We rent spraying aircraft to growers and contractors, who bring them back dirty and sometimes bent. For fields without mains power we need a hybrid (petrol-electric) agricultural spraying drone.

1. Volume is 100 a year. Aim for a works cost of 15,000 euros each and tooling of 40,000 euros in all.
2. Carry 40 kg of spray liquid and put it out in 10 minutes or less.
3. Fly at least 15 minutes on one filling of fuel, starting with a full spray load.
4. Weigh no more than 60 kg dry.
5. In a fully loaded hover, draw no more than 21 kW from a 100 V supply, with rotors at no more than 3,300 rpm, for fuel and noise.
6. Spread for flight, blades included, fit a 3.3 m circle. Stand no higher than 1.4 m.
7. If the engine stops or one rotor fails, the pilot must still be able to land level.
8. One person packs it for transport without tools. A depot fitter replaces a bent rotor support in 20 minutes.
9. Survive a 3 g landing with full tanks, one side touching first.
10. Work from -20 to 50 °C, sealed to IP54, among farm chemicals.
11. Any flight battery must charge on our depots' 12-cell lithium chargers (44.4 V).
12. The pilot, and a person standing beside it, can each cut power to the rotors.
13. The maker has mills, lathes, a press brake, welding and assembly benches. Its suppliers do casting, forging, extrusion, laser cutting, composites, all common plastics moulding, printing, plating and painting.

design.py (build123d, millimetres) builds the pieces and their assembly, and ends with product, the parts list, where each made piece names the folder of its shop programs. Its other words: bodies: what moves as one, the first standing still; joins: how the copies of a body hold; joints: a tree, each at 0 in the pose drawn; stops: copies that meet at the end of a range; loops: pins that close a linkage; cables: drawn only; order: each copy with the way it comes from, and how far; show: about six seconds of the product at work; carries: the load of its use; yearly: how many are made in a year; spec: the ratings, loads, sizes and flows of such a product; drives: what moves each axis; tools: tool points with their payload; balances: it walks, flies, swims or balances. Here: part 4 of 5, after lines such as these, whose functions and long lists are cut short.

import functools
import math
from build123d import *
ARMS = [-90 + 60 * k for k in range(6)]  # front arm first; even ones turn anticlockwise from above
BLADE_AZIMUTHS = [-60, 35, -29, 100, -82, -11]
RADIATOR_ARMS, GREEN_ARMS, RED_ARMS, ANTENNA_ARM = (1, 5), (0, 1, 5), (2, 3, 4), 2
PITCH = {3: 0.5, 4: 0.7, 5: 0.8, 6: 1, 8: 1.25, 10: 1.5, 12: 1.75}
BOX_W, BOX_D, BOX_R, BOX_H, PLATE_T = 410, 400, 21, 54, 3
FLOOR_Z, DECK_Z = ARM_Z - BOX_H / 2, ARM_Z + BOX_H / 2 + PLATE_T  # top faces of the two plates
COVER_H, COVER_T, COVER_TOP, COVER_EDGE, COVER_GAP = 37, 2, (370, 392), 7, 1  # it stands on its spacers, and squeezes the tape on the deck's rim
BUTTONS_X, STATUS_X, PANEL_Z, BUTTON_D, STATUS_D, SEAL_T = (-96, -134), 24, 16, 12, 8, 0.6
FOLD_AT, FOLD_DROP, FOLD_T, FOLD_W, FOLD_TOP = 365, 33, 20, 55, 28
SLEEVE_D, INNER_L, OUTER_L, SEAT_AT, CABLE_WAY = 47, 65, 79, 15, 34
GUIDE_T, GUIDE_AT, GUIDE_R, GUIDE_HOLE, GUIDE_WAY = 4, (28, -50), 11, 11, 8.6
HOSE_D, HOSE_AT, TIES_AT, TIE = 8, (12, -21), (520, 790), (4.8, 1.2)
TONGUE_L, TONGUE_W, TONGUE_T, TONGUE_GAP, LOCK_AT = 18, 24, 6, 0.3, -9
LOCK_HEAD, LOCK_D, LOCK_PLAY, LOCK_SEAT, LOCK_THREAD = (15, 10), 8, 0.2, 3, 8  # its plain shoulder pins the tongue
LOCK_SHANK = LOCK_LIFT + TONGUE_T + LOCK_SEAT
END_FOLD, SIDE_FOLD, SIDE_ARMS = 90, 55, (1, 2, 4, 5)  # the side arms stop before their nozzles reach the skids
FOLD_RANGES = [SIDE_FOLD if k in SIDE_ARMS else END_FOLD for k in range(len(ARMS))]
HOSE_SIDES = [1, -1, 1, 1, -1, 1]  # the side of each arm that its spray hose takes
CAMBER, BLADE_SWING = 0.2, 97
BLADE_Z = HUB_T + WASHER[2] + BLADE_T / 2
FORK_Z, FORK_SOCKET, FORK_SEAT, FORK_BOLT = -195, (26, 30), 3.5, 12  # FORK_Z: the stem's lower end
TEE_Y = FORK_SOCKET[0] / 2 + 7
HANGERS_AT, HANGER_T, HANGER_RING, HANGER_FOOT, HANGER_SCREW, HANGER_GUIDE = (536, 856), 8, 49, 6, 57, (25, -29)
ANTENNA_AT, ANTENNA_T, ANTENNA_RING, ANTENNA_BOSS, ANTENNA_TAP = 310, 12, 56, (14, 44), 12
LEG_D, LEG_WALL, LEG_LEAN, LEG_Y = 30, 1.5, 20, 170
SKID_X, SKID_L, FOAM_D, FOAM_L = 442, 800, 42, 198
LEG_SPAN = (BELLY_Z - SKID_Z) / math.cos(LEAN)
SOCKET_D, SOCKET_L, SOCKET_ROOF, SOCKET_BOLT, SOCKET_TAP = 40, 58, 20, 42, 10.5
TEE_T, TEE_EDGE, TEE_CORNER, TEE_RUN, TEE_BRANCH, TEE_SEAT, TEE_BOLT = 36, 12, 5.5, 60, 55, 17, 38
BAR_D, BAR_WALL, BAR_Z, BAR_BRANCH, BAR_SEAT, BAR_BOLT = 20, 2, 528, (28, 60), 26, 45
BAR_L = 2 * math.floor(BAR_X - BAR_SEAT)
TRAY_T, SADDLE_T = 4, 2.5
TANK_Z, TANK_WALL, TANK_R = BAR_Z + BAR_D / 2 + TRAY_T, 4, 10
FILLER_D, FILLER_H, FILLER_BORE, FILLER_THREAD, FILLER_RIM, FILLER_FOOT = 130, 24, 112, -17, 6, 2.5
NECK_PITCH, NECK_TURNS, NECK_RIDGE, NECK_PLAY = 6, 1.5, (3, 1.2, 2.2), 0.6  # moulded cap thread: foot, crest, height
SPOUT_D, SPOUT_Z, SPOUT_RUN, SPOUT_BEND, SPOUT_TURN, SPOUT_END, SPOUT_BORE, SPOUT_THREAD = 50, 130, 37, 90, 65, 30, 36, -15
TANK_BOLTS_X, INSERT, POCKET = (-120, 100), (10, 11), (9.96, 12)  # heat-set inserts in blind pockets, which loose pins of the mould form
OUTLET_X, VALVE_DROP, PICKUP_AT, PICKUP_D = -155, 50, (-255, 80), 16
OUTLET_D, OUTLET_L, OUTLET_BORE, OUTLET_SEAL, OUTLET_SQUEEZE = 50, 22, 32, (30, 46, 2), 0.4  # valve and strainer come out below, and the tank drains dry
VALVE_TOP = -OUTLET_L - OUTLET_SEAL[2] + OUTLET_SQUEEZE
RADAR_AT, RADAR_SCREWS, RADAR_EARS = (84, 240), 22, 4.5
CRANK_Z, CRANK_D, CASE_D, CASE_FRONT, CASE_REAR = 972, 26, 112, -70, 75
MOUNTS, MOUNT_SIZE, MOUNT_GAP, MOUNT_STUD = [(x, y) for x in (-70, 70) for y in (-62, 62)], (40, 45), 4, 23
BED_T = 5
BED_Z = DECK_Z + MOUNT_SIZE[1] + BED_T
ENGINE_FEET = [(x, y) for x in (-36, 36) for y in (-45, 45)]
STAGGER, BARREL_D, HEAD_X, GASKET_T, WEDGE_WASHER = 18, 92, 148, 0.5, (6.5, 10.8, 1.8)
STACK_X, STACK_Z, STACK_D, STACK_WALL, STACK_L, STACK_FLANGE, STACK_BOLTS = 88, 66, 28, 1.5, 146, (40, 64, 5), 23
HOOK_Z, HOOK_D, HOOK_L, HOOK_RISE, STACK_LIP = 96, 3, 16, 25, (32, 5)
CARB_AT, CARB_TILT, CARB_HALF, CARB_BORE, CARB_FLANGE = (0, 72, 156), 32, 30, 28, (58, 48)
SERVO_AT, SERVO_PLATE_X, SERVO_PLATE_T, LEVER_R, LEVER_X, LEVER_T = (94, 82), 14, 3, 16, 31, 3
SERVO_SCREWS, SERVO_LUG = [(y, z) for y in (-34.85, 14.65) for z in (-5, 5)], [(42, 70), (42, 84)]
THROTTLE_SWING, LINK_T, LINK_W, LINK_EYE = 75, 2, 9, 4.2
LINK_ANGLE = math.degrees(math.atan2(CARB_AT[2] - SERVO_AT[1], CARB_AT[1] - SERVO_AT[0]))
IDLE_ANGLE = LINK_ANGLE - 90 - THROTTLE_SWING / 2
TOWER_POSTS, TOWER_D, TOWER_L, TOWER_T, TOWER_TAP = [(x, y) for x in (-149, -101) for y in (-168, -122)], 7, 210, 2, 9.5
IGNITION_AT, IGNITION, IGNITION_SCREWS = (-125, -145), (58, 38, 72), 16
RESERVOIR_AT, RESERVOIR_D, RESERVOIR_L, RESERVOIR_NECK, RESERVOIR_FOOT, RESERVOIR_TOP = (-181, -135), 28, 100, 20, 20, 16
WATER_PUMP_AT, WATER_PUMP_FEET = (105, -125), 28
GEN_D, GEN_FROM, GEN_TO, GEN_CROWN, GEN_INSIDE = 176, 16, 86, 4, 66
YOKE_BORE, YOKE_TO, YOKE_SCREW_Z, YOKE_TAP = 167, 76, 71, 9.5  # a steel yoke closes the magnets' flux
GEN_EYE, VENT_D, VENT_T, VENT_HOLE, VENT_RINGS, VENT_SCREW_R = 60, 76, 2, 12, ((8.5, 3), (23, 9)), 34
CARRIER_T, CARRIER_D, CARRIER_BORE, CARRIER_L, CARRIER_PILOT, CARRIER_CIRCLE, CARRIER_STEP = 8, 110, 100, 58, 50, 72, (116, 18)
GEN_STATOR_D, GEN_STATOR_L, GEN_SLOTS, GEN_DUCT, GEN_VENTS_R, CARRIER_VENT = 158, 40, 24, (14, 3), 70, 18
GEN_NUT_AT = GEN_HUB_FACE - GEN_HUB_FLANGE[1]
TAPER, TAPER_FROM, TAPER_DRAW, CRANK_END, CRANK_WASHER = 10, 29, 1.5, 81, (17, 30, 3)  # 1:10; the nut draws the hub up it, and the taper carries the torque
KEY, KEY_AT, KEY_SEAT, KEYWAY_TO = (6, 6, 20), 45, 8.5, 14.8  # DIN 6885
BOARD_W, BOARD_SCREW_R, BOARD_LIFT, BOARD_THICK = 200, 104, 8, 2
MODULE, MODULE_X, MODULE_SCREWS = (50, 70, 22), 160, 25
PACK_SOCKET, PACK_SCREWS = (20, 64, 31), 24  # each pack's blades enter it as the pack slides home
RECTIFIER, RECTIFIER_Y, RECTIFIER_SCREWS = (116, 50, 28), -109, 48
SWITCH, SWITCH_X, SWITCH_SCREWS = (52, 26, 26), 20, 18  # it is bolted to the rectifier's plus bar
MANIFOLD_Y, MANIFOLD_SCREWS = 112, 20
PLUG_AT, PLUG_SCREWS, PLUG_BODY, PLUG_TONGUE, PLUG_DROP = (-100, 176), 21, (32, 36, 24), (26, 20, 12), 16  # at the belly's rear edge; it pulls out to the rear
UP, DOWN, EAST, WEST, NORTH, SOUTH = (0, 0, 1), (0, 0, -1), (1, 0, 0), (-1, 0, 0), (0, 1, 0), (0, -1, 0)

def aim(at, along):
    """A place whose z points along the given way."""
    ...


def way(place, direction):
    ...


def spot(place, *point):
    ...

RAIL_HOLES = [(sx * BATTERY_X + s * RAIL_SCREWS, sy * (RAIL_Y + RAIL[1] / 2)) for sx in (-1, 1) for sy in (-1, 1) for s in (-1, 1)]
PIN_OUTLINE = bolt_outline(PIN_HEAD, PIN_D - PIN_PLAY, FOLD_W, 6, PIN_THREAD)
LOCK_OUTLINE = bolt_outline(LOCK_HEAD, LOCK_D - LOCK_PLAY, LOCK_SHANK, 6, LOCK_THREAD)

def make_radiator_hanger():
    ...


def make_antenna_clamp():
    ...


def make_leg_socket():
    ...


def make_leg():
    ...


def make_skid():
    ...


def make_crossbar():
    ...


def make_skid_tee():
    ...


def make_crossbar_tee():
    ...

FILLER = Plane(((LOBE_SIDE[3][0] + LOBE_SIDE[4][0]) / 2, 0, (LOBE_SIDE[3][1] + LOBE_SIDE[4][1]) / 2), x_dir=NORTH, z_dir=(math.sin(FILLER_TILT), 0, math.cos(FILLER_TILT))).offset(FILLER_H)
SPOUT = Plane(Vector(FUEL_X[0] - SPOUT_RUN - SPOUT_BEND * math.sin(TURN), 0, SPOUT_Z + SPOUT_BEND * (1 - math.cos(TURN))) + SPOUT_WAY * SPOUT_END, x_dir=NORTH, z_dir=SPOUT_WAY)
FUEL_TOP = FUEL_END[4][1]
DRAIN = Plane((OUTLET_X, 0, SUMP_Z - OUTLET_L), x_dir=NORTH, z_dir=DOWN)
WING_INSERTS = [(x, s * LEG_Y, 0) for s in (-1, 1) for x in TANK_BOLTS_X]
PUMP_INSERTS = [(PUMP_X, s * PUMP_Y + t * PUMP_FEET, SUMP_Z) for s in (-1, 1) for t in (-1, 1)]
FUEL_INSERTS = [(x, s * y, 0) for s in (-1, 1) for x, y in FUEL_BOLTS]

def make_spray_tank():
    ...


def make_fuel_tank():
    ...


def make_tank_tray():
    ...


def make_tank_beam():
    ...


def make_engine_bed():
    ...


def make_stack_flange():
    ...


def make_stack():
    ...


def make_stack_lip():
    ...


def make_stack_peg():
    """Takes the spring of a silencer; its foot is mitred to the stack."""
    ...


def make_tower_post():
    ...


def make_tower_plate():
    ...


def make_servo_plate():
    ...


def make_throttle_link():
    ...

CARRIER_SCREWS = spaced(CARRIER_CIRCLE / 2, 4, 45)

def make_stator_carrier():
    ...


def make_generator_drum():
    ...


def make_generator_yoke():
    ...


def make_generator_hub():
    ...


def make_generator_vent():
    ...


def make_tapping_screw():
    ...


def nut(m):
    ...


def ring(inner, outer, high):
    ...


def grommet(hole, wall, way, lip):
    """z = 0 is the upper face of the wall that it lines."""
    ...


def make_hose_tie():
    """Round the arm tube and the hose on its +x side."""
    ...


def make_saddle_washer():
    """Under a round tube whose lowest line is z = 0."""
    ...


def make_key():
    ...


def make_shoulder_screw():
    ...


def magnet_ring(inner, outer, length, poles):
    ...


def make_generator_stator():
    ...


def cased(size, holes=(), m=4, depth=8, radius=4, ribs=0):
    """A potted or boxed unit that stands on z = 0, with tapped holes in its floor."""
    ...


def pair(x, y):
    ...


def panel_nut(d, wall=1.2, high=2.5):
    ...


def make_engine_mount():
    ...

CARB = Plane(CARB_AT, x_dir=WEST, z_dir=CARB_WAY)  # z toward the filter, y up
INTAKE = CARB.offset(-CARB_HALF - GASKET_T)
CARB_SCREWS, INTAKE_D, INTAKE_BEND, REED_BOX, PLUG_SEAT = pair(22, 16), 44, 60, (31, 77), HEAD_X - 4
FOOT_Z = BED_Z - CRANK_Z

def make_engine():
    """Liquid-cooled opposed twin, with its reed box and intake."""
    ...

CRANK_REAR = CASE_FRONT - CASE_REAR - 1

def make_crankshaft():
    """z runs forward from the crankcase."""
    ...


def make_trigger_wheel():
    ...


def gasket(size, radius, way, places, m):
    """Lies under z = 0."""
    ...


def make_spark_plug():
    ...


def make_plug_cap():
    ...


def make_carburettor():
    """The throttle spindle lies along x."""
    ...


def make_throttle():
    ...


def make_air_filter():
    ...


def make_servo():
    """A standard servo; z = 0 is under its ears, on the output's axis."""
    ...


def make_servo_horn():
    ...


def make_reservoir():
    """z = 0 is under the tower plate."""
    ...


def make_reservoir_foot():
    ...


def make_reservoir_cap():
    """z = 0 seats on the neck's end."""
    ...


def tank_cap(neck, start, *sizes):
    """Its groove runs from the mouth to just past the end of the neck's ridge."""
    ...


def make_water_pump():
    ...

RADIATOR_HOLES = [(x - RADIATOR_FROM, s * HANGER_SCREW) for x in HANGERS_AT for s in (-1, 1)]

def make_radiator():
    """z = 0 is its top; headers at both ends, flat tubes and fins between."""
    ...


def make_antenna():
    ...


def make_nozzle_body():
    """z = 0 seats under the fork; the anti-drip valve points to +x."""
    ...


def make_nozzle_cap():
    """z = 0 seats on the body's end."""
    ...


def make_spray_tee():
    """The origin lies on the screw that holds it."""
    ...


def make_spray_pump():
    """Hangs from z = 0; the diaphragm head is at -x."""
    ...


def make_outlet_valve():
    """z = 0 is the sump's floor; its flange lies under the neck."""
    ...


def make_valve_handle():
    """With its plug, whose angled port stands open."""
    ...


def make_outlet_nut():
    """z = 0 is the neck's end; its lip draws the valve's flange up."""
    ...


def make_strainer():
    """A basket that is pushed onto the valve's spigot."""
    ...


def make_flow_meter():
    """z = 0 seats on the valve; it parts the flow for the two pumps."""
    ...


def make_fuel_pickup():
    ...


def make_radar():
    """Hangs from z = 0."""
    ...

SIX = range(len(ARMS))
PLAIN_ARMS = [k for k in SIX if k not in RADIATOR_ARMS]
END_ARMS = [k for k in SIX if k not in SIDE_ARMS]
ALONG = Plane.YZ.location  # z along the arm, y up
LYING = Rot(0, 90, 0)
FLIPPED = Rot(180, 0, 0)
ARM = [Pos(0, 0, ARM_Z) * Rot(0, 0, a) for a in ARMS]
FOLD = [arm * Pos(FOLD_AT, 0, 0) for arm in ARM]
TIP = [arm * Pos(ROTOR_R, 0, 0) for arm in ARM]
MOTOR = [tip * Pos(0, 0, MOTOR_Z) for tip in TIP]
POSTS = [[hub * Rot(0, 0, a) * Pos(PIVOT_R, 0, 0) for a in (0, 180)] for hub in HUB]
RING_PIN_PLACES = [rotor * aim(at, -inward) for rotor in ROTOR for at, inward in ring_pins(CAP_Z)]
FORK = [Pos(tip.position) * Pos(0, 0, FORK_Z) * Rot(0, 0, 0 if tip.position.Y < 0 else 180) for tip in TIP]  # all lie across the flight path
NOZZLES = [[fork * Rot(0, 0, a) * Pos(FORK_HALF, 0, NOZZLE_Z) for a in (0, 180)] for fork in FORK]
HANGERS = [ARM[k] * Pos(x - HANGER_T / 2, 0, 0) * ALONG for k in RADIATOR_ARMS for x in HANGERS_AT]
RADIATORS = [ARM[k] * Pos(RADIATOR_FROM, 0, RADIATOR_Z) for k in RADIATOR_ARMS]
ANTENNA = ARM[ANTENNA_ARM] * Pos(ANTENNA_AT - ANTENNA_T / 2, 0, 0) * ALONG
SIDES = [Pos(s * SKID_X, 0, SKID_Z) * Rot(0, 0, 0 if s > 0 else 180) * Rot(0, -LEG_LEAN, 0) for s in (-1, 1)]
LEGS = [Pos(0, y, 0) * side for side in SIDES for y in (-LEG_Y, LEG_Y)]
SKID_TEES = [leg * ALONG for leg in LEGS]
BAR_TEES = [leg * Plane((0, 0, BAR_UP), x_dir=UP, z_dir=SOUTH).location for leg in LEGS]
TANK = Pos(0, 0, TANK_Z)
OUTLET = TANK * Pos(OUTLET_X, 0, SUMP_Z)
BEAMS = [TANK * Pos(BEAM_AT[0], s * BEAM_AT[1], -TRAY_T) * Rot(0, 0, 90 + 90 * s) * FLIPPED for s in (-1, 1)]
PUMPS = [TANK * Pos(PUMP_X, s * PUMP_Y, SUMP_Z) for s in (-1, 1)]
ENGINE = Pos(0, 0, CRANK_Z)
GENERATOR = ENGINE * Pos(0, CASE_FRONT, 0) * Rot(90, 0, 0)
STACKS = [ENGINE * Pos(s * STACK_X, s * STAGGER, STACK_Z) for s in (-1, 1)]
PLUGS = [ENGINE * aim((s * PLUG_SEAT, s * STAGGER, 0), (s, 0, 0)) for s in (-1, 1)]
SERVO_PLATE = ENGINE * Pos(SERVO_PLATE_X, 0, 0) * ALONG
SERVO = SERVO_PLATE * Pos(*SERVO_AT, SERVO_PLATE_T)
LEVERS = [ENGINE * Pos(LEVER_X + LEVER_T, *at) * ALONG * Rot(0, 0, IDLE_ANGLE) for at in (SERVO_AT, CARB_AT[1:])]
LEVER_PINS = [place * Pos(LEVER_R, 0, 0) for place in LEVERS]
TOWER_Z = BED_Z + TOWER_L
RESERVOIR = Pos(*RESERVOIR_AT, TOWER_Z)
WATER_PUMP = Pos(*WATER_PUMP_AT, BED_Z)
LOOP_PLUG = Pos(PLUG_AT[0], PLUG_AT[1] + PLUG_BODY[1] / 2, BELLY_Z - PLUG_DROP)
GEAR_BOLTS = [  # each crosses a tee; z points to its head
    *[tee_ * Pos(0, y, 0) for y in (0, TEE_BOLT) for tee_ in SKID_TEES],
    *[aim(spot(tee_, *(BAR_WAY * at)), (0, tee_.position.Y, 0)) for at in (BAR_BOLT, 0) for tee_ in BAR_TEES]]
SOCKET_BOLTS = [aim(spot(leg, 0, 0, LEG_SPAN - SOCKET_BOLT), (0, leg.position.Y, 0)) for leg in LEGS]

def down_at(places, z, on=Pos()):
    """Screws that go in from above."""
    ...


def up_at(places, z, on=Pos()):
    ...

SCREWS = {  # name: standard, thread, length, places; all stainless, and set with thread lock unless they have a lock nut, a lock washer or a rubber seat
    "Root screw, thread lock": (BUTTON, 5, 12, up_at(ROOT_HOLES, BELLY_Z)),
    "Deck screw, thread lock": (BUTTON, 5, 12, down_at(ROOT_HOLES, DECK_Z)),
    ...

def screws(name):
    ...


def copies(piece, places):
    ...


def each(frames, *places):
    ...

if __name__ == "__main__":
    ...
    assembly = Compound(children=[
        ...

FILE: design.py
        *copies(make_spray_tee(), each(FORK, Pos(0, TEE_Y, FORK_BOLT))),  # Spray tee
        *copies(nut(3), each(FORK, aim((0, -FORK_SOCKET[0] / 2, FORK_BOLT), SOUTH))),  # Fork nut
        *copies(make_nozzle_body(), sum(NOZZLES, [])),  # Nozzle body
        *copies(make_nozzle_cap(), each(sum(NOZZLES, []), Pos(0, 0, -38))),  # Nozzle cap
        *copies(make_radiator_hanger(), HANGERS),  # Radiator hanger
        *copies(grommet(GUIDE_HOLE, HANGER_T, GUIDE_WAY, 1), [HANGERS[2 * i + j] * Pos(HOSE_SIDES[k] * HANGER_GUIDE[0], HANGER_GUIDE[1], HANGER_T) for i, k in enumerate(RADIATOR_ARMS) for j in (0, 1)]),  # Hanger grommet
        *copies(make_hose_tie(), [ARM[k] * Pos(x, 0, 0) * Rot(0, 0, 90 - 90 * HOSE_SIDES[k]) * ALONG for k in PLAIN_ARMS for x in TIES_AT]),  # Hose tie
        *copies(make_radiator(), RADIATORS),  # Radiator
        ANTENNA * make_antenna_clamp(),  # Antenna clamp-1
        ANTENNA * aim((0, ANTENNA_BOSS[1], ANTENNA_T / 2), NORTH) * make_antenna(),  # Antenna-1
        *copies(make_leg_socket(), each(LEGS, Pos(0, 0, LEG_SPAN))),  # Leg socket
        *copies(make_leg(), each(LEGS, Pos(0, 0, TEE_SEAT))),  # Leg
        *copies(make_skid_tee(), SKID_TEES),  # Skid tee
        *copies(make_crossbar_tee(), BAR_TEES),  # Crossbar tee
        *copies(make_skid(), each(SIDES, Rot(90, 0, 0) * Pos(0, 0, -SKID_L / 2))),  # Skid
        *copies(ring(LEG_D, FOAM_D, FOAM_L), each(SIDES, *[aim((0, s * SKID_L / 2, 0), (0, -s, 0)) for s in (-1, 1)])),  # Skid sleeve
        *copies(make_crossbar(), [Pos(-BAR_L / 2, y, BAR_Z) * LYING for y in (-LEG_Y, LEG_Y)]),  # Crossbar
        *copies(nut(4), each(GEAR_BOLTS, Pos(0, 0, -TEE_T / 2) * FLIPPED) + each(SOCKET_BOLTS, Pos(0, 0, -SOCKET_D / 2) * FLIPPED)),  # Gear nut
        *copies(make_saddle_washer(), down_at([p[:2] for p in WING_INSERTS], BAR_Z - BAR_D / 2)),  # Saddle washer
        *copies(make_tank_tray(), [TANK * FLIPPED, TANK * Pos(0, 0, -TRAY_T)]),  # Tank tray
        *copies(make_tank_beam(), BEAMS),  # Tank beam
        TANK * make_spray_tank(),  # Spray tank-1
        TANK * make_fuel_tank(),  # Fuel tank-1
        *copies(ring(5, *INSERT), [TANK * Pos(p) for p in WING_INSERTS + PUMP_INSERTS + FUEL_INSERTS]),  # Tank insert
        TANK * FILLER.location * tank_cap(FILLER_D, FILLER_THREAD, 156, FILLER_H - 3, 6, 16, 70),  # Filler cap-1
        TANK * SPOUT.location * tank_cap(SPOUT_D, SPOUT_THREAD, 61, 18, 4, 16),  # Fuel cap-1
        TANK * Pos(*PICKUP_AT, FUEL_TOP) * make_fuel_pickup(),  # Fuel pickup-1
        OUTLET * make_outlet_valve(),  # Outlet valve-1
        OUTLET * Pos(0, 0, -VALVE_DROP) * make_valve_handle(),  # Valve handle-1
        TANK * DRAIN.location * make_outlet_nut(),  # Outlet nut-1
        OUTLET * Pos(0, 0, VALVE_TOP) * ring(*OUTLET_SEAL),  # Outlet seal-1
        OUTLET * Pos(0, 0, VALVE_TOP) * make_strainer(),  # Strainer-1
        OUTLET * Pos(18, 0, -VALVE_DROP) * LYING * make_flow_meter(),  # Flow meter-1
        *copies(make_spray_pump(), PUMPS),  # Spray pump
        Pos(*RADAR_AT, TANK_Z - TRAY_T) * make_radar(),  # Height radar-1
        *copies(make_engine_mount(), down_at(MOUNTS, DECK_Z)),  # Engine mount
        *copies(nut(8), down_at(MOUNTS, BED_Z)),  # Mount nut
        Pos(0, 0, BED_Z - BED_T) * make_engine_bed(),  # Engine bed-1
        ENGINE * make_engine(),  # Engine-1
        GENERATOR * make_crankshaft(),  # Crankshaft-1
        GENERATOR * Pos(0, 0, CRANK_REAR) * make_trigger_wheel(),  # Trigger wheel-1
        *copies(make_spark_plug(), PLUGS),  # Spark plug
        *copies(make_plug_cap(), PLUGS),  # Plug cap
        *copies(gasket(STACK_FLANGE[:2], 14, STACK_D - 2 * STACK_WALL, pair(0, STACK_BOLTS), 6), STACKS),  # Stack gasket
        *copies(ring(*WEDGE_WASHER), [p for stack in STACKS for p in down_at(pair(0, STACK_BOLTS), STACK_FLANGE[2], stack)]),  # Stack lock washer
        ENGINE * CARB.offset(-CARB_HALF).location * gasket(CARB_FLANGE, 9, CARB_BORE, CARB_SCREWS, 5),  # Carburettor gasket-1
        *copies(make_stack_flange(), STACKS),  # Stack flange
        *copies(make_stack(), STACKS),  # Exhaust stack
        *copies(make_stack_lip(), each(STACKS, Pos(0, 0, STACK_L - STACK_LIP[1]))),  # Stack lip
        *copies(make_stack_peg(), each(STACKS, *[Rot(0, 0, a) * Pos(STACK_D / 2, 0, HOOK_Z) * Rot(0, 90 - HOOK_RISE, 0) * Rot(0, 0, 180) for a in (0, 180)])),  # Stack peg
        ENGINE * CARB.location * make_carburettor(),  # Carburettor-1
        LEVERS[1] * make_throttle(),  # Throttle-1
        ENGINE * CARB.offset(20).location * make_air_filter(),  # Air filter-1
        SERVO_PLATE * make_servo_plate(),  # Servo plate-1
        SERVO * make_servo(),  # Throttle servo-1
        LEVERS[0] * make_servo_horn(),  # Servo horn-1
        LEVER_PINS[0] * Pos(0, 0, 0.2) * Rot(0, 0, LINK_ANGLE - IDLE_ANGLE) * make_throttle_link(),  # Throttle link-1
        *copies(make_shoulder_screw(), LEVER_PINS),  # Link screw
        GENERATOR * make_stator_carrier(),  # Stator carrier-1
        GENERATOR * Pos(0, 0, CARRIER_STEP[1]) * make_generator_stator(),  # Generator stator-1
        GENERATOR * Pos(0, 0, CARRIER_STEP[1]) * magnet_ring(GEN_STATOR_D + 2, YOKE_BORE, GEN_STATOR_L, 28),  # Generator magnets-1
        GENERATOR * make_generator_drum(),  # Generator drum-1
        GENERATOR * make_generator_yoke(),  # Generator yoke-1
        GENERATOR * make_generator_hub(),  # Generator hub-1
        GENERATOR * Pos(KEY_SEAT, 0, KEY_AT) * LYING * make_key(),  # Key-1
        GENERATOR * Pos(0, 0, GEN_NUT_AT) * ring(*CRANK_WASHER),  # Crank washer-1
        GENERATOR * Pos(0, 0, GEN_NUT_AT + CRANK_WASHER[2]) * nut(16),  # Crank nut-1
        GENERATOR * Pos(0, 0, GEN_TO - VENT_T) * make_generator_vent(),  # Generator vent-1
        *copies(make_tower_post(), down_at(TOWER_POSTS, BED_Z)),  # Tower post
        Pos(0, 0, TOWER_Z) * make_tower_plate(),  # Tower plate-1
        Pos(*IGNITION_AT, TOWER_Z) * FLIPPED * cased(IGNITION, pair(IGNITION_SCREWS, 0), depth=10),  # Ignition unit-1
        RESERVOIR * make_reservoir(),  # Coolant reservoir-1
        RESERVOIR * Pos(0, 0, -RESERVOIR_L) * make_reservoir_foot(),  # Reservoir foot-1
        RESERVOIR * Pos(0, 0, TOWER_T) * panel_nut(RESERVOIR_NECK, 2, 3),  # Reservoir nut-1
        RESERVOIR * Pos(0, 0, RESERVOIR_TOP) * make_reservoir_cap(),  # Reservoir cap-1
        WATER_PUMP * make_water_pump(),  # Coolant pump-1
        *screws("Root screw, thread lock"),  # Root screw, thread lock
        *screws("Deck screw, thread lock"),  # Deck screw, thread lock
        *screws("Socket screw, thread lock"),  # Socket screw, thread lock
        *screws("Belly screw, thread lock"),  # Belly screw, thread lock
        *screws("Floor screw"),  # Floor screw
        *screws("Standoff screw"),  # Standoff screw
        *screws("Board screw"),  # Board screw
        *screws("Rectifier screw, thread lock"),  # Rectifier screw, thread lock
        *screws("Mount screw, thread lock"),  # Mount screw, thread lock
        *screws("Pack socket screw, thread lock"),  # Pack socket screw, thread lock
        *copies(make_tapping_screw(), up_at(RAIL_HOLES, DECK_Z - PLATE_T)),  # Rail screw
        *screws("Door screw"),  # Door screw
        *screws("Cover screw"),  # Cover screw
        *screws("Gear bolt"),  # Gear bolt
        *screws("Socket bolt"),  # Socket bolt
        *screws("Tank bolt"),  # Tank bolt
        *screws("Fuel tank screw, thread lock"),  # Fuel tank screw, thread lock
        *screws("Pump screw"),  # Pump screw
        *screws("Beam screw"),  # Beam screw
        *screws("Radar screw"),  # Radar screw
        *screws("Engine screw, thread lock"),  # Engine screw, thread lock
        *screws("Bed screw"),  # Bed screw
        *screws("Tower screw"),  # Tower screw
        *screws("Stack screw"),  # Stack screw
        *screws("Carburettor screw"),  # Carburettor screw
        *screws("Servo plate screw"),  # Servo plate screw
        *screws("Servo screw"),  # Servo screw
        *screws("Carrier screw"),  # Carrier screw
        *screws("Drum screw"),  # Drum screw
        *screws("Yoke screw"),  # Yoke screw
        *screws("Vent screw"),  # Vent screw
        *screws("Antenna screw"),  # Antenna screw
        *screws("Hanger screw"),  # Hanger screw
        *screws("Radiator screw"),  # Radiator screw
        *screws("Clamp screw"),  # Clamp screw
        *screws("Housing screw"),  # Housing screw
        *screws("Motor screw, thread lock"),  # Motor screw, thread lock
        *screws("Stem screw"),  # Stem screw
        *screws("Fork bolt"),  # Fork bolt
        *screws("Lamp screw"),  # Lamp screw
        *screws("Hub screw, thread lock"),  # Hub screw, thread lock
        *screws("Blade bolt, thread lock"),  # Blade bolt, thread lock
    ])


# ================================================================ product
AL, SHEET, STRONG = "aluminium 6061-T6", "aluminium 5052-H32", "aluminium 7075-T6"
BLACK, SILVER = "black anodised", "aluminium"
MADE = {  # name: material, finish
    "Bottom plate": (AL, BLACK), "Deck": (AL, BLACK), "Box wall": (SHEET, BLACK), "Cover": ("ASA", "black plastic"), "Battery pad": ("foam", "black"),
    "Distribution board": ("FR4", "black"), "Lamp board": ("FR4", "white"),
    "Arm root": (AL, BLACK), "Stub tube": (AL, BLACK), "Arm tube": (AL, BLACK), "Inner fold fitting": (AL, BLACK), "Outer fold fitting": (AL, BLACK),
    "Lock screw": ("stainless steel 303", "stainless steel"),
    "Motor mount": (AL, SILVER), "Controller housing": (AL, SILVER), "Controller lid": (SHEET, SILVER), "Motor base": (AL, SILVER),
    "Rotor shaft": ("stainless steel 420", "stainless steel"), "Rotor cap": (AL, SILVER), "Rotor ring": ("mild steel S235", "black paint"),
    "Propeller hub": (STRONG, BLACK), "Hub cover": (AL, BLACK),
    "Lamp body": (AL, SILVER), "Green lens": ("PC", "#35f08c plastic"), "Red lens": ("PC", "#f0503c plastic"),
    "Stem socket": (AL, BLACK), "Stem": (AL, BLACK), "Nozzle fork": ("PA6-GF30", "black plastic"), "Radiator hanger": (AL, BLACK), "Antenna clamp": (AL, BLACK),
    "Leg socket": (AL, SILVER), "Leg": (STRONG, BLACK), "Skid": (AL, BLACK), "Crossbar": (AL, BLACK), "Skid tee": (AL, BLACK), "Crossbar tee": (AL, BLACK),
    "Tank tray": (AL, BLACK), "Spray tank": ("HDPE", "white plastic"), "Fuel tank": ("HDPE", "white plastic"),
    "Engine bed": (AL, BLACK), "Stack flange": ("stainless steel 304", "#6b625c paint"), "Exhaust stack": ("stainless steel 304", "#6b625c paint"), "Stack peg": ("stainless steel 304", "#6b625c paint"),
    "Servo plate": (AL, BLACK), "Throttle link": ("acetal (POM)", "black plastic"), "Tower post": (AL, BLACK), "Tower plate": (SHEET, SILVER),
    "Stator carrier": (AL, BLACK), "Generator drum": (AL, SILVER), "Generator hub": ("steel C45", "zinc steel"), "Generator vent": (SHEET, SILVER),
    "Battery door": (SHEET, BLACK), "Pack rail": ("PA12", "black plastic"), "End arch seal": ("foam", "black"), "Side arch seal": ("foam", "black"), "Side fold fitting": (AL, BLACK),
    "Tank beam": (AL, BLACK), "Stack lip": ("stainless steel 304", "#6b625c paint"), "Generator yoke": ("mild steel S235", "black paint"),
}


def thread(d, start, end, pitch=None, male=False):
    return {"male": male, "d": d, "pitch": pitch or PITCH[d], "from": list(Vector(start)), "to": list(Vector(end))}


def holes(m, places, z0, z1):
    return [thread(m, (x, y, z0), (x, y, z1)) for x, y in places]


def axial(d, z0, z1, pitch=None, male=False):
    return [thread(d, (0, 0, z0), (0, 0, z1), pitch, male)]


def unit(name, material, finish, grams, threads=(), **more):
    return {"bought": name, "material": material, "finish": finish, "grams": grams, **({"threads": list(threads)} if threads else {}), **more}


MOTOR_SET = "frameless outrunner motor 9528, 36 slots, 40 poles of N42SH, 55 KV, 100 V, 14 N m peak, sensorless"
GENERATOR_SET = "frameless outrunner motor 158 x 40 as starter and generator, N42UH magnets, three phases, 100 V, 24 kW at 7000 rpm with forced air"
ENGINE_SET = "two-stroke opposed twin petrol engine 420 cc, liquid-cooled, 24 kW at 7000 rpm, with Hall speed sensor"
CARB_SET, SERVO_SET = "diaphragm carburettor, bore 28, with pulse pump, primer and choke", "waterproof servo, standard case, 7.4 V, 180 deg, 2 N m, with potentiometer and metal horn"
VALVE_SET, RESERVOIR_SET = "tank outlet with union nut for a 50 mm neck and angle plug valve, bore 8", "coolant expansion tube 28 x 124"
LOOP_SET, ARM_SET = "latching loop plug and panel socket, 150 V 300 A, touch-proof, with a leading anti-spark contact", "round push-pull latching hybrid plug and socket, 150 V 90 A, two power and four signal poles, keyed, IP67"
BEARING_SET = "sealed deep groove ball bearing 6001-2RS C4, 12 x 28 x 8"  # its tight aluminium seat takes up the larger play
BLADE_SET = "folding propeller blade 36 x 19 inch, carbon laminate, steel bush for a 10 mm post, 4500 rpm, in balanced pairs"
BUTTON_SET, STATUS_SET = "panel push button 12 mm, latching, IP67, 2 A", "panel indicator lamp 8 mm, LED, 5 V DC, green"
ENGINE_THREADS = [
    *[thread(6, (x, CASE_FRONT, z), (x, CASE_FRONT + 15, z)) for x, z in CARRIER_SCREWS], *holes(6, ENGINE_FEET, FOOT_Z, FOOT_Z + 14),
    *holes(6, [(s * STACK_X, s * STAGGER + t * STACK_BOLTS) for s in (-1, 1) for t in (-1, 1)], STACK_Z - GASKET_T, STACK_Z - GASKET_T - 14),
    *[thread(10, (s * PLUG_SEAT, s * STAGGER, 0), (s * (PLUG_SEAT - 14), s * STAGGER, 0), 1) for s in (-1, 1)],
    *[thread(5, INTAKE.from_local_coords((x, y, 0)), INTAKE.from_local_coords((x, y, -9))) for x, y in CARB_SCREWS],
    *[thread(4, (SERVO_PLATE_X, y, z), (SERVO_PLATE_X - 10, y, z)) for y, z in SERVO_LUG]]
LEVER_THREAD = holes(3, [(LEVER_R, 0)], 0, -LEVER_T)
BOUGHT = {
    "Plate spacer": unit("hexagon standoff M4 x 54, female-female, aluminium", "aluminium", "#b02020 paint", 5, axial(4, 0, 12) + axial(4, BOX_H, BOX_H - 12)),
    "Cover spacer": unit("hexagon standoff M4 x 35, male-female, aluminium", "aluminium", "#b02020 paint", 4, axial(4, 0, -10, male=True) + axial(4, COVER_H - COVER_T, COVER_H - COVER_T - 12)),
    "Board spacer": unit("hexagon spacer M3 x 8, tapped through, brass", "brass", "brass", 1.3, axial(3, 0, BOARD_LIFT)),
    "Damping pad": unit("self-adhesive damping foam pad 42 x 68 x 4", "foam", "dark grey", 2),
    "Flight controller": unit("agricultural flight controller, 5 V 5 W, with IMU and barometer", "aluminium", "#303236 paint", 90),
    "Power module": unit("power module, 150 V at most in, 12 V 20 A and 5 V out, fused, with two pump drivers", "aluminium", BLACK, 150, holes(4, pair(0, MODULE_SCREWS), 0, 8)),
    "Engine controller": unit("hybrid engine controller 12 V 3 W: bus voltage governor, 7.4 V 3 A servo output, starter and kill input", "aluminium", BLACK, 130, holes(4, pair(0, MODULE_SCREWS), 0, 8)),
    "Receiver": unit("radio receiver 2.4 GHz, 5 V 1 W, self-adhesive, with outside aerial lead", "ABS", "black plastic", 18),
    "Stop receiver": unit("radio stop 2.4 GHz, 100 m: hand-held transmitter, and self-adhesive receiver 5 V 0.5 W with outside aerial lead, whose contact closes under power and opens on command until reset", "ABS", "black plastic", 18),
    "Loop socket": unit(LOOP_SET, "PA6", "yellow plastic", 45, holes(4, pair(PLUG_SCREWS, 0), 0, -8)),
    "Battery plug": unit(LOOP_SET, "PA6", "yellow plastic", 30),
    "Main switch": unit("solid-state main switch 150 V, 300 A, 600 A peak, with precharge and a fused 5 V standby output on its live side, open unless its enable loop is closed", "aluminium", BLACK, 180, holes(4, pair(SWITCH_SCREWS, 0), 0, 8)),
    "Arm socket": unit(ARM_SET, "PA6-GF30", "black plastic", 18),
    "Arm plug": unit(ARM_SET, "PA6-GF30", "black plastic", 20),
    "Rectifier": unit("three-phase rectifier 150 V 300 A on a cold plate, with bus bars, bus capacitor, starter bridge, current sensors and 400 A battery fuse", "aluminium", SILVER, 520, holes(4, pair(RECTIFIER_SCREWS, 0), 0, 8)),
    "Battery": unit("slide-in lithium polymer battery 12S 44.4 V 5 Ah 60C in a hard case, with grip, blade contacts, protection board and thermistor", "lithium polymer", "#23406e plastic", 1350),
    "Door foam": unit("self-adhesive closed-cell EPDM foam strip 60 x 1.6, 314 long", "foam", "black", 4),
    "Rim tape": unit("self-adhesive closed-cell EPDM foam tape 7 x 1.5, 1560 long", "foam", "black", 3),
    "Hatch kerb": unit("edge trim with a sealing bead for 3 mm plate, 360 long", "rubber EPDM", "black", 14),
    "Mount boot": unit("self-adhesive pipe collar for 40 mm, EPDM", "rubber EPDM", "black", 2.5),
    "Hose grommet": unit("sealing grommet, bore 14, for an 18 mm hole in a 2 mm wall", "rubber EPDM", "black", 1),
    "Phase grommet": unit("sealing grommet, bore 10, for a 14 mm hole in a 2 mm wall", "rubber EPDM", "black", 0.8),
    "Loom grommet": unit("closed membrane grommet for a 26 mm hole in a 2 mm wall, pierced for three leads", "rubber EPDM", "black", 3.5),
    "Phase seal": unit("three-way sealing insert 12 x 8 for 4.5 mm leads", "silicone", "black", 0.7),
    "Lamp lead seal": unit("sealing insert 8 x 8 for a 3 mm lead", "silicone", "black", 0.4),
    "Stop button": unit(BUTTON_SET, "stainless steel 304", "stainless steel", 8, axial(BUTTON_D, 0, -10, 0.75, True)),
    "Button nut": unit("panel nut M12 x 0.75", "brass", "nickel", 1.5, axial(BUTTON_D, 0, 2.5, 0.75)),
    "Status lamp": unit(STATUS_SET, "PC", "#20e060 plastic", 4, axial(STATUS_D, 0, -10, 0.75, True)),
    "Lamp nut": unit("panel nut M8 x 0.75", "brass", "nickel", 1, axial(STATUS_D, 0, 2.5, 0.75)),
    "Button seal": unit("flat seal 12 x 15 x 0.6, EPDM", "rubber EPDM", "black", 0.1),
    "Lamp seal": unit("flat seal 8 x 11 x 0.6, EPDM", "rubber EPDM", "black", 0.1),
    "Cover seal": unit("sealing washer 4 x 8 x 0.6, EPDM", "rubber EPDM", "black", 0.1),
    "Belly grommet": unit("cable grommet for a 26 mm hole in 3 mm plate", "rubber EPDM", "black", 2),
    "Feed grommet": unit("sleeve grommet for an 18 mm hole, 13 long", "rubber EPDM", "black", 1.5),
    "Guide grommet": unit("grommet for an 11 mm hole in 4 mm plate", "rubber EPDM", "black", 0.5),
    "Hanger grommet": unit("grommet for an 11 mm hole in 8 mm plate", "rubber EPDM", "black", 0.7),
    "Hose tie": unit("cable tie 4.8 x 200, nylon, 220 N, UV-proof", "PA6", "black plastic", 1, flexible=True),
    "Well nut": unit("rubber well nut M4 for an 8 mm hole, brass thread", "rubber EPDM", "black", 1.5, axial(4, -6, -13)),
    "Pack socket": unit("two-pole blade socket for a slide-in pack, 300 A, touch-proof", "PA6-GF30", "yellow plastic", 55, holes(4, pair(0, PACK_SCREWS), 0, 8)),
    "Lock washer": unit("rubber washer 7.5 x 14 x 2, EPDM", "rubber EPDM", "black", 0.3),
    "Saddle washer": unit("saddle washer M5 for 20 mm tube", "PA6-GF30", "black plastic", 0.8),
    "Stack gasket": unit("the engine's exhaust gasket, 0.5 mm", "copper", "copper", 8),
    "Stack lock washer": unit("wedge lock washer pair M6, stainless", "stainless steel 316", "stainless steel", 0.7),
    "Carburettor gasket": unit("the carburettor's flange gasket, 0.5 mm, fuel-proof fibre", "card", "dark grey", 2),
    "Spray manifold": unit("push-in manifold, one to three, 8 mm tube, 10 bar", "acetal (POM)", "black plastic", 30, holes(4, pair(MANIFOLD_SCREWS, 0), 0, -9)),
    "Tube rivet": unit("sealed blind rivet 4 x 10, dome, aluminium", "aluminium", "aluminium", 0.55, set=True),
    "Fold pin": unit("shoulder screw ISO 7379, 8 f9 x 55, M6, stainless", "stainless steel 303", "stainless steel", 29, axial(6, PIN_OUTLINE[3][1], PIN_OUTLINE[0][1], male=True)),
    "Fold nut": {"bought": "ISO7040 M6", "finish": "stainless steel"},
    "Fork nut": {"bought": "ISO10511 M3", "finish": "stainless steel"},
    "Gear nut": {"bought": "ISO10511 M4", "finish": "stainless steel"},
    "Mount nut": {"bought": "ISO7040 M8", "finish": "stainless steel"},
    "Crank nut": {"bought": "ISO4032 M16x1.5", "finish": "zinc steel"},  # 120 N m; set with thread lock, as are the link screws
    "Crank washer": {"bought": "ISO7089 M16", "finish": "zinc steel"},
    "Lock bar": {"bought": "ISO2338 5x40", "material": "stainless steel 304", "finish": "stainless steel"},
    "Rail screw": {"bought": "TAPPING 3.5x13", "material": "stainless steel 304", "finish": "stainless steel"},
    "Tip pin": unit("spring pin ISO 8752 4 x 10, stainless", "stainless spring steel 301", "stainless steel", 0.6, flexible=True),
    "Ring pin": unit("spring pin ISO 8752 2 x 6, stainless", "stainless spring steel 301", "stainless steel", 0.1, flexible=True),
    "Fold bush": unit("wrapped composite bush 8 x 10 x 10", "mild steel strip with sintered bronze and PTFE lining", "tin-plated steel", 2.1),
    "Rotor controller": unit("potted field-oriented motor controller for 24S, 150 V at most, 80 A, 150 A peak, IPX6, with plug sockets and 12 V lamp output", "epoxy", "black plastic", 190),
    "Motor stator": unit(MOTOR_SET, "electrical steel M270-35A", "copper", 750),
    "Motor magnets": unit(MOTOR_SET, "neodymium", "nickel", 116),
    "Bearing outer ring": unit(BEARING_SET, "bearing steel 100Cr6", "stainless steel", 15),
    "Bearing inner ring": unit(BEARING_SET, "bearing steel 100Cr6", "stainless steel", 7),
    "Circlip": unit("shaft circlip DIN 471 12 x 1, groove 11.5 x 1.1", "stainless spring steel 301", "stainless steel", 0.5, flexible=True),
    "Blade CCW": unit(BLADE_SET + ", anticlockwise", "carbon fibre laminate", "#55575a plastic", 76),
    "Blade CW": unit(BLADE_SET + ", clockwise", "carbon fibre laminate", "#55575a plastic", 76),
    "Blade washer": unit("thrust washer 10.2 x 20 x 1.5, bronze with a PTFE-filled face", "phosphor bronze", "dark grey", 2.8),
    "Blade spring": unit("disc spring DIN 2093 C 20, 20 x 10.2 x 0.5, 1.15 free, stainless", "stainless spring steel 301", "stainless steel", 0.9, flexible=True),
    "Spray tee": unit("push-in tee, 8 mm tube, 10 bar, with mounting lug", "PBT", "black plastic", 9),
    "Nozzle body": unit("spray nozzle body M12 with anti-drip diaphragm valve, barb for 8 x 6 tube", "acetal (POM)", "black plastic", 22, axial(12, 0, 24, male=True) + axial(18, -27, -38, 1.5, True)),
    "Nozzle cap": unit("nozzle cap with flat fan tip 110-015, 0.42 L/min at 1.5 bar", "acetal (POM)", "#12a868 plastic", 7, axial(18, 0, 9, 1.5)),
    "Radiator": unit("brazed aluminium radiator 354 x 130 x 26, 10 mm barbs", "aluminium", "black paint", 750, holes(4, RADIATOR_HOLES, 0, -8)),
    "Antenna": unit("GNSS antenna and compass on a mast, 5 V 0.5 W, M6 stud", "ASA", "#d8d8d8 plastic", 45, axial(6, 0, -10, male=True)),
    "Skid sleeve": unit("foam skid sleeve 42 x 30 x 198", "foam", "black", 20),
    "Tank insert": unit("knurled heat-set insert for polyolefins M5, 10 x 11, stainless", "stainless steel 304", "stainless steel", 5, axial(5, 0, INSERT[1])),
    "Filler cap": unit("vented screw cap with seal for a 130 mm tank neck, pitch 6", "PP", "#e3261d plastic", 130),
    "Fuel cap": unit("vented fuel cap with NBR seal for a 50 mm neck, pitch 6", "HDPE", "#f57a10 plastic", 20),
    "Fuel pickup": unit("fuel pickup with filter, level sender 5 V and push-in NBR grommet", "rubber NBR", "black", 40),
    "Outlet valve": unit(VALVE_SET, "PP", "#d9d9d4 plastic", 40, [thread(16, (18, 0, -VALVE_DROP), (9.5, 0, -VALVE_DROP), 1.5)]),
    "Outlet nut": unit(VALVE_SET, "PP", "black plastic", 22),
    "Outlet seal": unit("flat seal 30 x 46 x 2, FKM", "rubber FKM", "black", 3.5),
    "Valve handle": unit(VALVE_SET, "PP", "#2a4fd0 plastic", 8),
    "Strainer": unit("push-on basket strainer 30 x 45, 50 mesh", "PP", "black plastic", 8),
    "Flow meter": unit("turbine flow meter 5 V, 0.5 to 10 L/min, M16 inlet, two 8 mm outlets", "acetal (POM)", "#d9d9d4 plastic", 30, axial(16, 0, -8, 1.5, True)),
    "Spray pump": unit("brushless diaphragm pump 12 V 60 W, 2.5 L/min at 7 bar, barbs for 8 x 6 tube", "PA6-GF30", "black plastic", 420),
    "Height radar": unit("24 GHz height radar 12 V 1.5 W, IP67", "ASA", "black plastic", 60),
    "Engine mount": unit("rubber buffer mount 40 x 45 M8, stud and tapped hole", "rubber CR", "black", 100, axial(8, 0, 9) + axial(8, MOUNT_SIZE[1], MOUNT_SIZE[1] + MOUNT_STUD, male=True)),
    "Engine": unit(ENGINE_SET, "aluminium A356", "#d2d2d0 paint", 11800, ENGINE_THREADS),
    "Crankshaft": unit(ENGINE_SET, "alloy steel 42CrMo4", "steel", 1150, axial(16, GEN_NUT_AT - TAPER_DRAW, CRANK_END, 1.5, True)),
    "Trigger wheel": unit(ENGINE_SET, "steel C45", "brass", 500),
    "Spark plug": unit("spark plug M10 x 1", "ceramic", "white", 30, axial(10, 0, -12, 1, True)),
    "Plug cap": unit("shielded spark plug cap", "silicone", "black", 20),
    "Carburettor": unit(CARB_SET, "aluminium A380", SILVER, 330),
    "Throttle": unit(CARB_SET, "brass", "brass", 25, LEVER_THREAD),
    "Air filter": unit("conical air filter 36 mm with band clamp", "rubber NBR", "#4a3434 plastic", 90),
    "Throttle servo": unit(SERVO_SET, "PA6-GF30", "black plastic", 58),
    "Servo horn": unit(SERVO_SET, "aluminium", "#c02020 paint", 4, LEVER_THREAD),
    "Link screw": unit("shoulder screw 4 x 2.4, M3", "stainless steel 303", "stainless steel", 1, axial(3, 0, -LEVER_T, male=True)),
    "Generator stator": unit(GENERATOR_SET, "electrical steel M270-35A", "copper", 3270),
    "Generator magnets": unit(GENERATOR_SET, "neodymium", "nickel", 520),
    "Key": unit("parallel key DIN6885 A 6 x 6 x 20, steel C45", "steel C45", "steel", 5),
    "Ignition unit": unit("twin capacitor ignition unit 12 V 10 W", "ABS", "black plastic", 260, holes(4, pair(IGNITION_SCREWS, 0), 0, 10)),
    "Coolant reservoir": unit(RESERVOIR_SET, "PPSU", "#ee4f86 plastic", 25, axial(RESERVOIR_NECK, 0, RESERVOIR_TOP, 1.5, True) + axial(RESERVOIR_NECK, -RESERVOIR_L, -RESERVOIR_L - 8, 1.5, True)),
    "Reservoir foot": unit("reservoir foot M20 x 1.5, sealed, two 10 mm barbs", "PA6-GF30", "black plastic", 18, axial(RESERVOIR_NECK, 0, -9, 1.5)),
    "Reservoir nut": unit("panel nut M20 x 1.5", "brass", "nickel", 4, axial(RESERVOIR_NECK, 0, 3, 1.5)),
    "Reservoir cap": unit("coolant pressure cap M20 x 1.5 with seal, 1.1 bar", "PA6-GF30", "black plastic", 15, axial(RESERVOIR_NECK, 0, -9, 1.5)),
    "Coolant pump": unit("brushless coolant pump 12 V 25 W, 20 L/min", "PPS-GF40", "black plastic", 260, holes(4, pair(WATER_PUMP_FEET, 0), 0, 7)),
    **{name: {"bought": f"{standard} M{m}x{length}", "material": "stainless steel 304", "finish": "stainless steel"} for name, (standard, m, length, _) in SCREWS.items()},
}
PIECES = {name: {"folder": "lens" if "lens" in name else name.lower().replace(" ", "_"), "material": material, "finish": finish} for name, (material, finish) in MADE.items()} | BOUGHT
PIECES["Lock screw"]["threads"] = axial(6, LOCK_OUTLINE[3][1], LOCK_OUTLINE[0][1], male=True)
PIECES["Inner fold fitting"]["threads"] = holes(6, [(LOCK_AT, 0)], FOLD_TOP - LOCK_SEAT, CABLE_WAY / 2)


def of(name, k=0, count=1):
    """The k-th set of count copies."""
    return [f"{name}-{k * count + i + 1}" for i in range(count)]


def one(name, k=0):
    return of(name, k)[0]


def every(name):
    return of(name, 0, len(SCREWS[name][3]))


def blades(k):
    return of("Blade CW" if k % 2 else "Blade CCW", k // 2, 2)


def by_fold(k, end, side):
    return one(side, SIDE_ARMS.index(k)) if k in SIDE_ARMS else one(end, END_ARMS.index(k))


def knuckle(k):
    return by_fold(k, "Outer fold fitting", "Side fold fitting")


def seal_of(k):
    return by_fold(k, "End arch seal", "Side arch seal")


def lens_of(k):
    return one("Green lens", GREEN_ARMS.index(k)) if k in GREEN_ARMS else one("Red lens", RED_ARMS.index(k))


def under_arm(k):
    if k in PLAIN_ARMS:
        return of("Hose tie", PLAIN_ARMS.index(k), 2)
    i = RADIATOR_ARMS.index(k)
    return of("Radiator", i) + of("Radiator hanger", i, 2) + of("Hanger grommet", i, 2) + of("Hanger screw", i, 2) + of("Radiator screw", i, 4)


ON_ARM = {"Fold bush": 2, "Arm tube": 1, "Motor mount": 1, "Tip pin": 2, "Phase seal": 1, "Clamp screw": 3, "Controller housing": 1, "Housing screw": 4, "Feed grommet": 1, "Controller lid": 1, "Rotor controller": 1,
          "Motor base": 1, "Motor stator": 1, "Motor screw, thread lock": 4, "Bearing outer ring": 2, "Lamp body": 1, "Lamp lead seal": 1, "Lamp board": 1, "Lamp screw": 2, "Stem socket": 1, "Stem screw": 2, "Stem": 1,
          "Nozzle fork": 1, "Spray tee": 1, "Fork bolt": 1, "Fork nut": 1, "Nozzle body": 2, "Nozzle cap": 2}

ON_ROTOR = {"Rotor shaft": 1, "Bearing inner ring": 2, "Circlip": 1, "Rotor cap": 1, "Rotor ring": 1, "Ring pin": 3, "Motor magnets": 1, "Propeller hub": 1, "Hub screw, thread lock": 4,
            "Blade washer": 4, "Blade spring": 2, "Hub cover": 1, "Blade bolt, thread lock": 2}
CRANK_PIECES = ["Crankshaft-1", "Trigger wheel-1", "Key-1", "Generator hub-1", "Generator drum-1", "Generator yoke-1", "Generator magnets-1", "Crank washer-1", "Crank nut-1", "Generator vent-1",
                *every("Drum screw"), *every("Yoke screw"), *every("Vent screw")]
bodies = {"frame": ["Bottom plate-1"], "crank": CRANK_PIECES, "horn": ["Servo horn-1", "Link screw-1"], "link": ["Throttle link-1"], "butterfly": ["Throttle-1", "Link screw-2"], "handle": ["Valve handle-1"],
          "filler cap": ["Filler cap-1"], "fuel cap": ["Fuel cap-1"], "loop plug": ["Battery plug-1"]}
joints = [
    {"name": "crankshaft", "type": "hinge", "on": "frame", "moves": "crank", "at": GENERATOR.position, "axis": SOUTH},
    {"name": "throttle servo", "type": "hinge", "on": "frame", "moves": "horn", "at": LEVERS[0].position, "axis": EAST, "range": [0, THROTTLE_SWING]},
    {"name": "throttle link", "type": "hinge", "on": "horn", "moves": "link", "at": LEVER_PINS[0].position, "axis": EAST},
    {"name": "throttle", "type": "hinge", "on": "frame", "moves": "butterfly", "at": LEVERS[1].position, "axis": EAST},
    {"name": "outlet valve", "type": "hinge", "on": "frame", "moves": "handle", "at": spot(OUTLET, 0, 0, -VALVE_DROP), "axis": SOUTH, "range": [0, 90], "holds_by": ["Valve handle-1", "Outlet valve-1"]},
    {"name": "loop plug", "type": "slide", "on": "frame", "moves": "loop plug", "at": LOOP_PLUG.position, "axis": NORTH, "range": [0, PLUG_TONGUE[1] + 5], "comes_out": True, "holds_by": ["Battery plug-1", "Loop socket-1"]},
    *[{"name": name, "type": "screw", "on": "frame", "moves": name, "at": spot(TANK, *neck.origin), "axis": neck.z_dir, "pitch": NECK_PITCH, "range": [0, 4 * 360], "comes_out": True}
      for name, neck in (("filler cap", FILLER), ("fuel cap", SPOUT))]]
drives = [  # the generator turns the crankshaft only to start it; in flight the engine drives the generator
    {"joint": "crankshaft", "by": ["Generator stator-1", "Generator magnets-1"], "rated": 33, "peak": 36, "speed": 7000 * 6},
    {"joint": "throttle servo", "by": ["Throttle servo-1", "Servo horn-1"], "rated": 0.7, "peak": 2, "speed": 375}]
joins = [
    ["Damping pad-1", "Distribution board-1", "glue"], ["Flight controller-1", "Damping pad-1", "glue"], ["Receiver-1", "Bottom plate-1", "glue"], ["Stop receiver-1", "Bottom plate-1", "glue"],
    *[[one("Battery pad", i), "Deck-1", "glue"] for i in (0, 1)],
    ["Rim tape-1", "Deck-1", "glue"], ["Hatch kerb-1", "Deck-1", "snap"], *[[boot, "Cover-1", "glue"] for boot in of("Mount boot", 0, 4)],
    *[[one("Door foam", i), one("Battery door", i), "glue"] for i in (0, 1)], *[[seal_of(k), one("Box wall", int(TIP[k].position.Y > 0)), "glue"] for k in SIX],
    *[[copy, "Cover-1", "snap"] for copy in (*of("Hose grommet", 0, 2), *of("Phase grommet", 0, 3), "Loom grommet-1")],
    *[[a, b, "glue"] for i in range(len(LEGS)) for a, b in (  # the gear's tubes are bedded in gap-filling retaining compound before they are bolted
        *[(one("Leg", i), one(seat, i)) for seat in ("Leg socket", "Crossbar tee", "Skid tee")], (one("Skid", i // 2), one("Skid tee", i)), (one("Crossbar", i % 2), one("Crossbar tee", i)))],
    *[[sleeve, one("Skid", i), "glue"] for i in (0, 1) for sleeve in of("Skid sleeve", i, 2)],
    *[[insert, "Spray tank-1" if i < 8 else "Fuel tank-1", "press"] for i, insert in enumerate(of("Tank insert", 0, 12))], ["Strainer-1", "Outlet valve-1", "press"],
    ["Fuel pickup-1", "Fuel tank-1", "press"], ["Antenna clamp-1", one("Inner fold fitting", ANTENNA_ARM), "clamp"], ["Air filter-1", "Carburettor-1", "clamp"],
    *[[one("Plug cap", i), one("Spark plug", i), "press"] for i in (0, 1)],
    *[[other, one("Exhaust stack", i), "weld"] for i in (0, 1) for other in of("Stack flange", i) + of("Stack lip", i) + of("Stack peg", i, 2)],  # TIG
    ["Generator stator-1", "Stator carrier-1", "glue"], ["Generator magnets-1", "Generator yoke-1", "glue"], ["Generator yoke-1", "Generator drum-1", "glue"],  # high-temperature retaining compound, good to 230 C
    *[[hanger, one("Arm tube", k), "clamp"] for i, k in enumerate(RADIATOR_ARMS) for hanger in of("Radiator hanger", i, 2)],
    *[[one("Hanger grommet", i), one("Radiator hanger", i), "snap"] for i in range(len(HANGERS))],
    *[[tie, one("Arm tube", k), "tie"] for k in PLAIN_ARMS for tie in under_arm(k)],
    *[[well, "Cover-1", "snap"] for well in of("Well nut", 0, 4)]]  # grommets are squeezed through their holes, and a well nut swells under its screw
stops = []
LOCK_OUT = 360 * math.ceil(LOCK_SHANK + LOCK_THREAD + 3)
for k in SIX:
    n = k + 1
    bodies[f"arm {n}"] = [copy for name, count in ON_ARM.items() for copy in of(name, k, count)] + of("Tube rivet", k, 6)[4:] + [knuckle(k), lens_of(k)] + under_arm(k)
    bodies[f"lock {n}"] = of("Lock screw", k) + of("Lock bar", k) + of("Lock washer", k)
    bodies[f"rotor {n}"] = [copy for name, count in ON_ROTOR.items() for copy in of(name, k, count)]
    across = (ARMS[k] + 90 - BLADE_AZIMUTHS[k]) % 180  # the blades lie across the arm before it folds
    joints += [
        {"name": f"lock {n}", "type": "screw", "on": "frame", "moves": f"lock {n}", "at": spot(FOLD[k], LOCK_AT, 0, FOLD_TOP), "axis": UP, "pitch": PITCH[6], "range": [0, LOCK_OUT], "comes_out": True},
        {"name": f"fold {n}", "type": "hinge", "on": "frame", "moves": f"arm {n}", "at": spot(FOLD[k], 0, 0, -FOLD_DROP), "axis": way(ARM[k], NORTH), "range": [0, FOLD_RANGES[k]],
         "after": {f"lock {n}": LOCK_OUT, f"rotor {n}": across}, "holds_by": [one("Lock screw", k), knuckle(k)]},
        {"name": f"rotor {n}", "type": "hinge", "on": f"arm {n}", "moves": f"rotor {n}", "at": MOTOR[k].position, "axis": UP}]
    # A hover with both tanks full takes 8.8 N m at 3300 rpm; the peak lifts 1.6 times that weight.
    drives.append({"joint": f"rotor {n}", "by": [one("Motor stator", k), one("Motor magnets", k)], "rated": 9, "peak": 14, "speed": 4200 * 6})
    stops += [{"joint": f"fold {n}", "at": at, "between": [knuckle(k), one("Inner fold fitting", k)]} for at in (0, FOLD_RANGES[k])]
    for i, copy in enumerate(blades(k)):
        name = f"blade {n}{'ab'[i]}"
        bodies[name] = [copy]
        joints.append({"name": name, "type": "hinge", "on": f"rotor {n}", "moves": name, "at": spot(POSTS[k][i], 0, 0, BLADE_Z), "axis": UP, "range": [-BLADE_SWING, BLADE_SWING], "holds_by": [of("Blade washer", k, 4)[2 * i + 1], copy]})
    joins += [[one(a, k), one(b, k), how] for a, b, how in (
        ("Stub tube", "Arm root", "glue"), ("Stub tube", "Inner fold fitting", "glue"), ("Arm socket", "Stub tube", "glue"), ("Arm plug", "Arm socket", "press"), ("Motor mount", "Arm tube", "clamp"),
        ("Rotor controller", "Controller lid", "glue"), ("Motor stator", "Motor base", "glue"), ("Rotor shaft", "Rotor cap", "press"), ("Rotor ring", "Rotor cap", "glue"),
        ("Lock washer", "Lock screw", "press"), ("Lock bar", "Lock screw", "press"), ("Guide grommet", "Inner fold fitting", "snap"),
        ("Motor magnets", "Rotor ring", "glue"), ("Circlip", "Rotor shaft", "snap"), ("Lamp body", "Arm tube", "glue"), ("Stem", "Stem socket", "glue"),
        ("Feed grommet", "Controller housing", "glue"), ("Phase seal", "Controller lid", "glue"), ("Lamp lead seal", "Lamp body", "glue"))]  # grommet, seals and lid are bedded in sealant
    joins += [[lens_of(k), one("Lamp body", k), "glue"], [one("Arm tube", k), knuckle(k), "glue"], *[[bush, knuckle(k), "press"] for bush in of("Fold bush", k, 2)]]
    joins += [[pin, one(seat, k), "press"] for name, count, seat in (("Tip pin", 2, "Motor mount"), ("Ring pin", 3, "Rotor cap")) for pin in of(name, k, count)]
    joins += [[rivet, one("Stub tube" if i < 4 else "Arm tube", k), "stake"] for i, rivet in enumerate(of("Tube rivet", k, 6))]  # blind rivets are upset by a pulling tool
    # The bearings' inner rings are a push fit, and the circlip keeps the shaft in them
    joins += [[copy, one(seat, k), "press"] for name, seat in (("Bearing outer ring", "Motor base"), ("Bearing inner ring", "Rotor shaft")) for copy in of(name, k, 2)]


# ---------------------------------------------------------------- order of assembly
def put(names, direction=UP, travel=60):
    return {"put": [names] if isinstance(names, str) else list(names), "from": list(Vector(direction).normalized()), "travel": travel}


def first(*names):
    return {"put": list(names)}


def drive(name, k=0, count=None):
    """A set of screws that go in the same way."""
    _, _, length, places = SCREWS[name]
    count = count or len(places)
    return put(of(name, k, count), way(places[k * count], UP), length + 2)


def group(name, steps, direction=UP, travel=60):
    return [{"group": name, "steps": steps}, put("@" + name, direction, travel)]


def riveted(k, i):
    return [put(copy, way(ARM[k], side), 12) for copy, side in zip(of("Tube rivet", 3 * k + i, 2), (SOUTH, NORTH))]


def bolted(i):
    """A cross bolt of the landing gear with its nut."""
    name, j = ("Gear bolt", i) if i < len(GEAR_BOLTS) else ("Socket bolt", i - len(GEAR_BOLTS))
    return [drive(name, j, 1), put(one("Gear nut", i), way(SCREWS[name][3][j], DOWN), 11)]


def arm_steps(k):
    out, side, n = way(ARM[k], EAST), way(ARM[k], NORTH), k + 1
    bell = [first(one("Rotor cap", k)), put(one("Rotor shaft", k)), put(one("Rotor ring", k), DOWN),
            *[put(one("Ring pin", i), way(RING_PIN_PLACES[i], UP), 8) for i in range(3 * k, 3 * k + 3)], put(one("Motor magnets", k), DOWN)]
    # The shaft is pressed into the upper bearing over a tube anvil, which enters by the empty lower seat and backs the inner ring.
    # The lower bearing follows under a sleeve that bears on both its rings, with the base screwed to the nest and the shaft's head backed.
    lower, upper = ([one("Bearing outer ring", 2 * k + i), one("Bearing inner ring", 2 * k + i)] for i in (0, 1))
    motor = [first(one("Motor base", k)), put(upper, UP, 20), put(one("Motor stator", k)), *group(f"bell {n}", bell), put(lower, DOWN, 20), put(one("Circlip", k), DOWN, 10)]
    steps = [first(knuckle(k)), *[put(bush, side * s, 30) for bush, s in zip(of("Fold bush", k, 2), (-1, 1))], put(one("Arm tube", k), out, 80), *riveted(k, 2)]
    if k in RADIATOR_ARMS:
        i = RADIATOR_ARMS.index(k)
        steps += [*[put(hanger, out, 560) for hanger in of("Radiator hanger", i, 2)], put(of("Hanger grommet", i, 2), out, 12), drive("Hanger screw", i, 2),
                  put(one("Radiator", i), DOWN), drive("Radiator screw", i, 4)]
    else:
        steps.append({"put": under_arm(k), "in_place": "tied"})  # drawn tight once the hose is laid
    return steps + [
        put(one("Motor mount", k), out, 100), drive("Clamp screw", k, 3), put(one("Controller housing", k)), drive("Housing screw", k, 4), put(one("Feed grommet", k), UP, 16),
        *group(f"lid {n}", [first(one("Controller lid", k)), put([one("Rotor controller", k), one("Phase seal", k)], DOWN)]), *group(f"motor {n}", motor), drive("Motor screw, thread lock", k, 4),
        put(one("Lamp body", k), out), *[put(pin, side * s, 12) for pin, s in zip(of("Tip pin", k, 2), (-1, 1))],
        put(one("Lamp lead seal", k), out, 12), put(one("Lamp board", k), out), drive("Lamp screw", k, 2), put(lens_of(k), out),
        put(one("Stem socket", k), DOWN), drive("Stem screw", k, 2), put(one("Stem", k), DOWN), put(one("Nozzle fork", k), DOWN), put(one("Spray tee", k), way(FORK[k], NORTH)),
        drive("Fork bolt", k, 1), put(one("Fork nut", k), way(FORK[k], SOUTH), 12), put(of("Nozzle body", k, 2), DOWN), put(of("Nozzle cap", k, 2), DOWN)]


def hang_arm(k):
    out, side, washers = way(ARM[k], EAST), way(ARM[k], NORTH), of("Blade washer", k, 4)
    return [put(one("Arm plug", k), out, 30), *group(f"arm {k + 1}", arm_steps(k), out), put(one("Fold pin", k), -side, 70), put(one("Fold nut", k), side, 14),
            *group(f"lock {k + 1}", [first(one("Lock screw", k)), put(one("Lock bar", k), out, 30), put(one("Lock washer", k), DOWN, 20)], UP, 22),
            put(one("Propeller hub", k)), drive("Hub screw, thread lock", k, 4), put(washers[::2]), put(blades(k)), put(washers[1::2]), put(of("Blade spring", k, 2)), put(one("Hub cover", k)), drive("Blade bolt, thread lock", k, 2)]


def root_steps(k):
    out = way(ARM[k], EAST)
    clamp = [put("Antenna clamp-1", -out, 200), drive("Antenna screw")] if k == ANTENNA_ARM else []
    return [first(one("Stub tube", k)), put(one("Arm socket", k), out, 20), put(one("Inner fold fitting", k), out), put(one("Guide grommet", k), -out, 8), *riveted(k, 1), *clamp,
            put(seal_of(k), -out, 120), put(one("Arm root", k), -out), *riveted(k, 0)]


def screwed_on(cap, neck, turns=5):
    return {**put(cap, neck.z_dir, turns * NECK_PITCH), "lead": NECK_PITCH, "at": spot(TANK, *neck.origin)}


tank_steps = [
    first("Spray tank-1"), put(of("Tank insert", 0, 8), DOWN, 120),
    {"group": "outlet", "steps": [first("Outlet valve-1", "Valve handle-1", "Outlet nut-1"), put("Outlet seal-1"), put("Strainer-1")]}, screwed_on("@outlet", DRAIN, 8), put("Flow meter-1", EAST),
    put(of("Spray pump", 0, 2), DOWN), drive("Pump screw"), screwed_on("Filler cap-1", FILLER),
    *[step for i in (0, 1) for step in group(f"tray {i + 1}", [first(one("Tank tray", i)), put(one("Tank beam", i), DOWN), drive("Beam screw", i, 4)], DOWN, 200)],
    *group("fuel tank", [first("Fuel tank-1"), put(of("Tank insert", 2, 4), DOWN, 120), put("Fuel pickup-1", UP, 300), screwed_on("Fuel cap-1", SPOUT)], WEST, 150),
    drive("Fuel tank screw, thread lock"), put("Height radar-1", DOWN), drive("Radar screw")]
gear_steps = [
    *[step for i in (0, 1) for step in group(f"crossbar {i + 1}", [first(one("Crossbar", i)), put(one("Crossbar tee", i), WEST), put(one("Crossbar tee", i + 2), EAST), *bolted(8 + i), *bolted(10 + i)], DOWN)],
    put(of("Saddle washer", 0, 4), DOWN, 10), drive("Tank bolt"),
    *[step for i, leg in enumerate(LEGS) for step in (put(one("Leg", i), way(leg, DOWN), 320), *bolted(12 + i), put(one("Leg socket", i), way(leg, UP)), *bolted(16 + i))],
    *[step for i, side in enumerate(SIDES) for step in (*group(f"skid {i + 1}", [
        first(one("Skid", i)), put(one("Skid tee", 2 * i), SOUTH, 280), put(one("Skid tee", 2 * i + 1), NORTH, 280), *bolted(2 * i), *bolted(2 * i + 1),
        *[put(sleeve, way(side, d), 210) for sleeve, d in zip(of("Skid sleeve", i, 2), (SOUTH, NORTH))]], way(side, DOWN)), *bolted(4 + 2 * i), *bolted(5 + 2 * i))]]
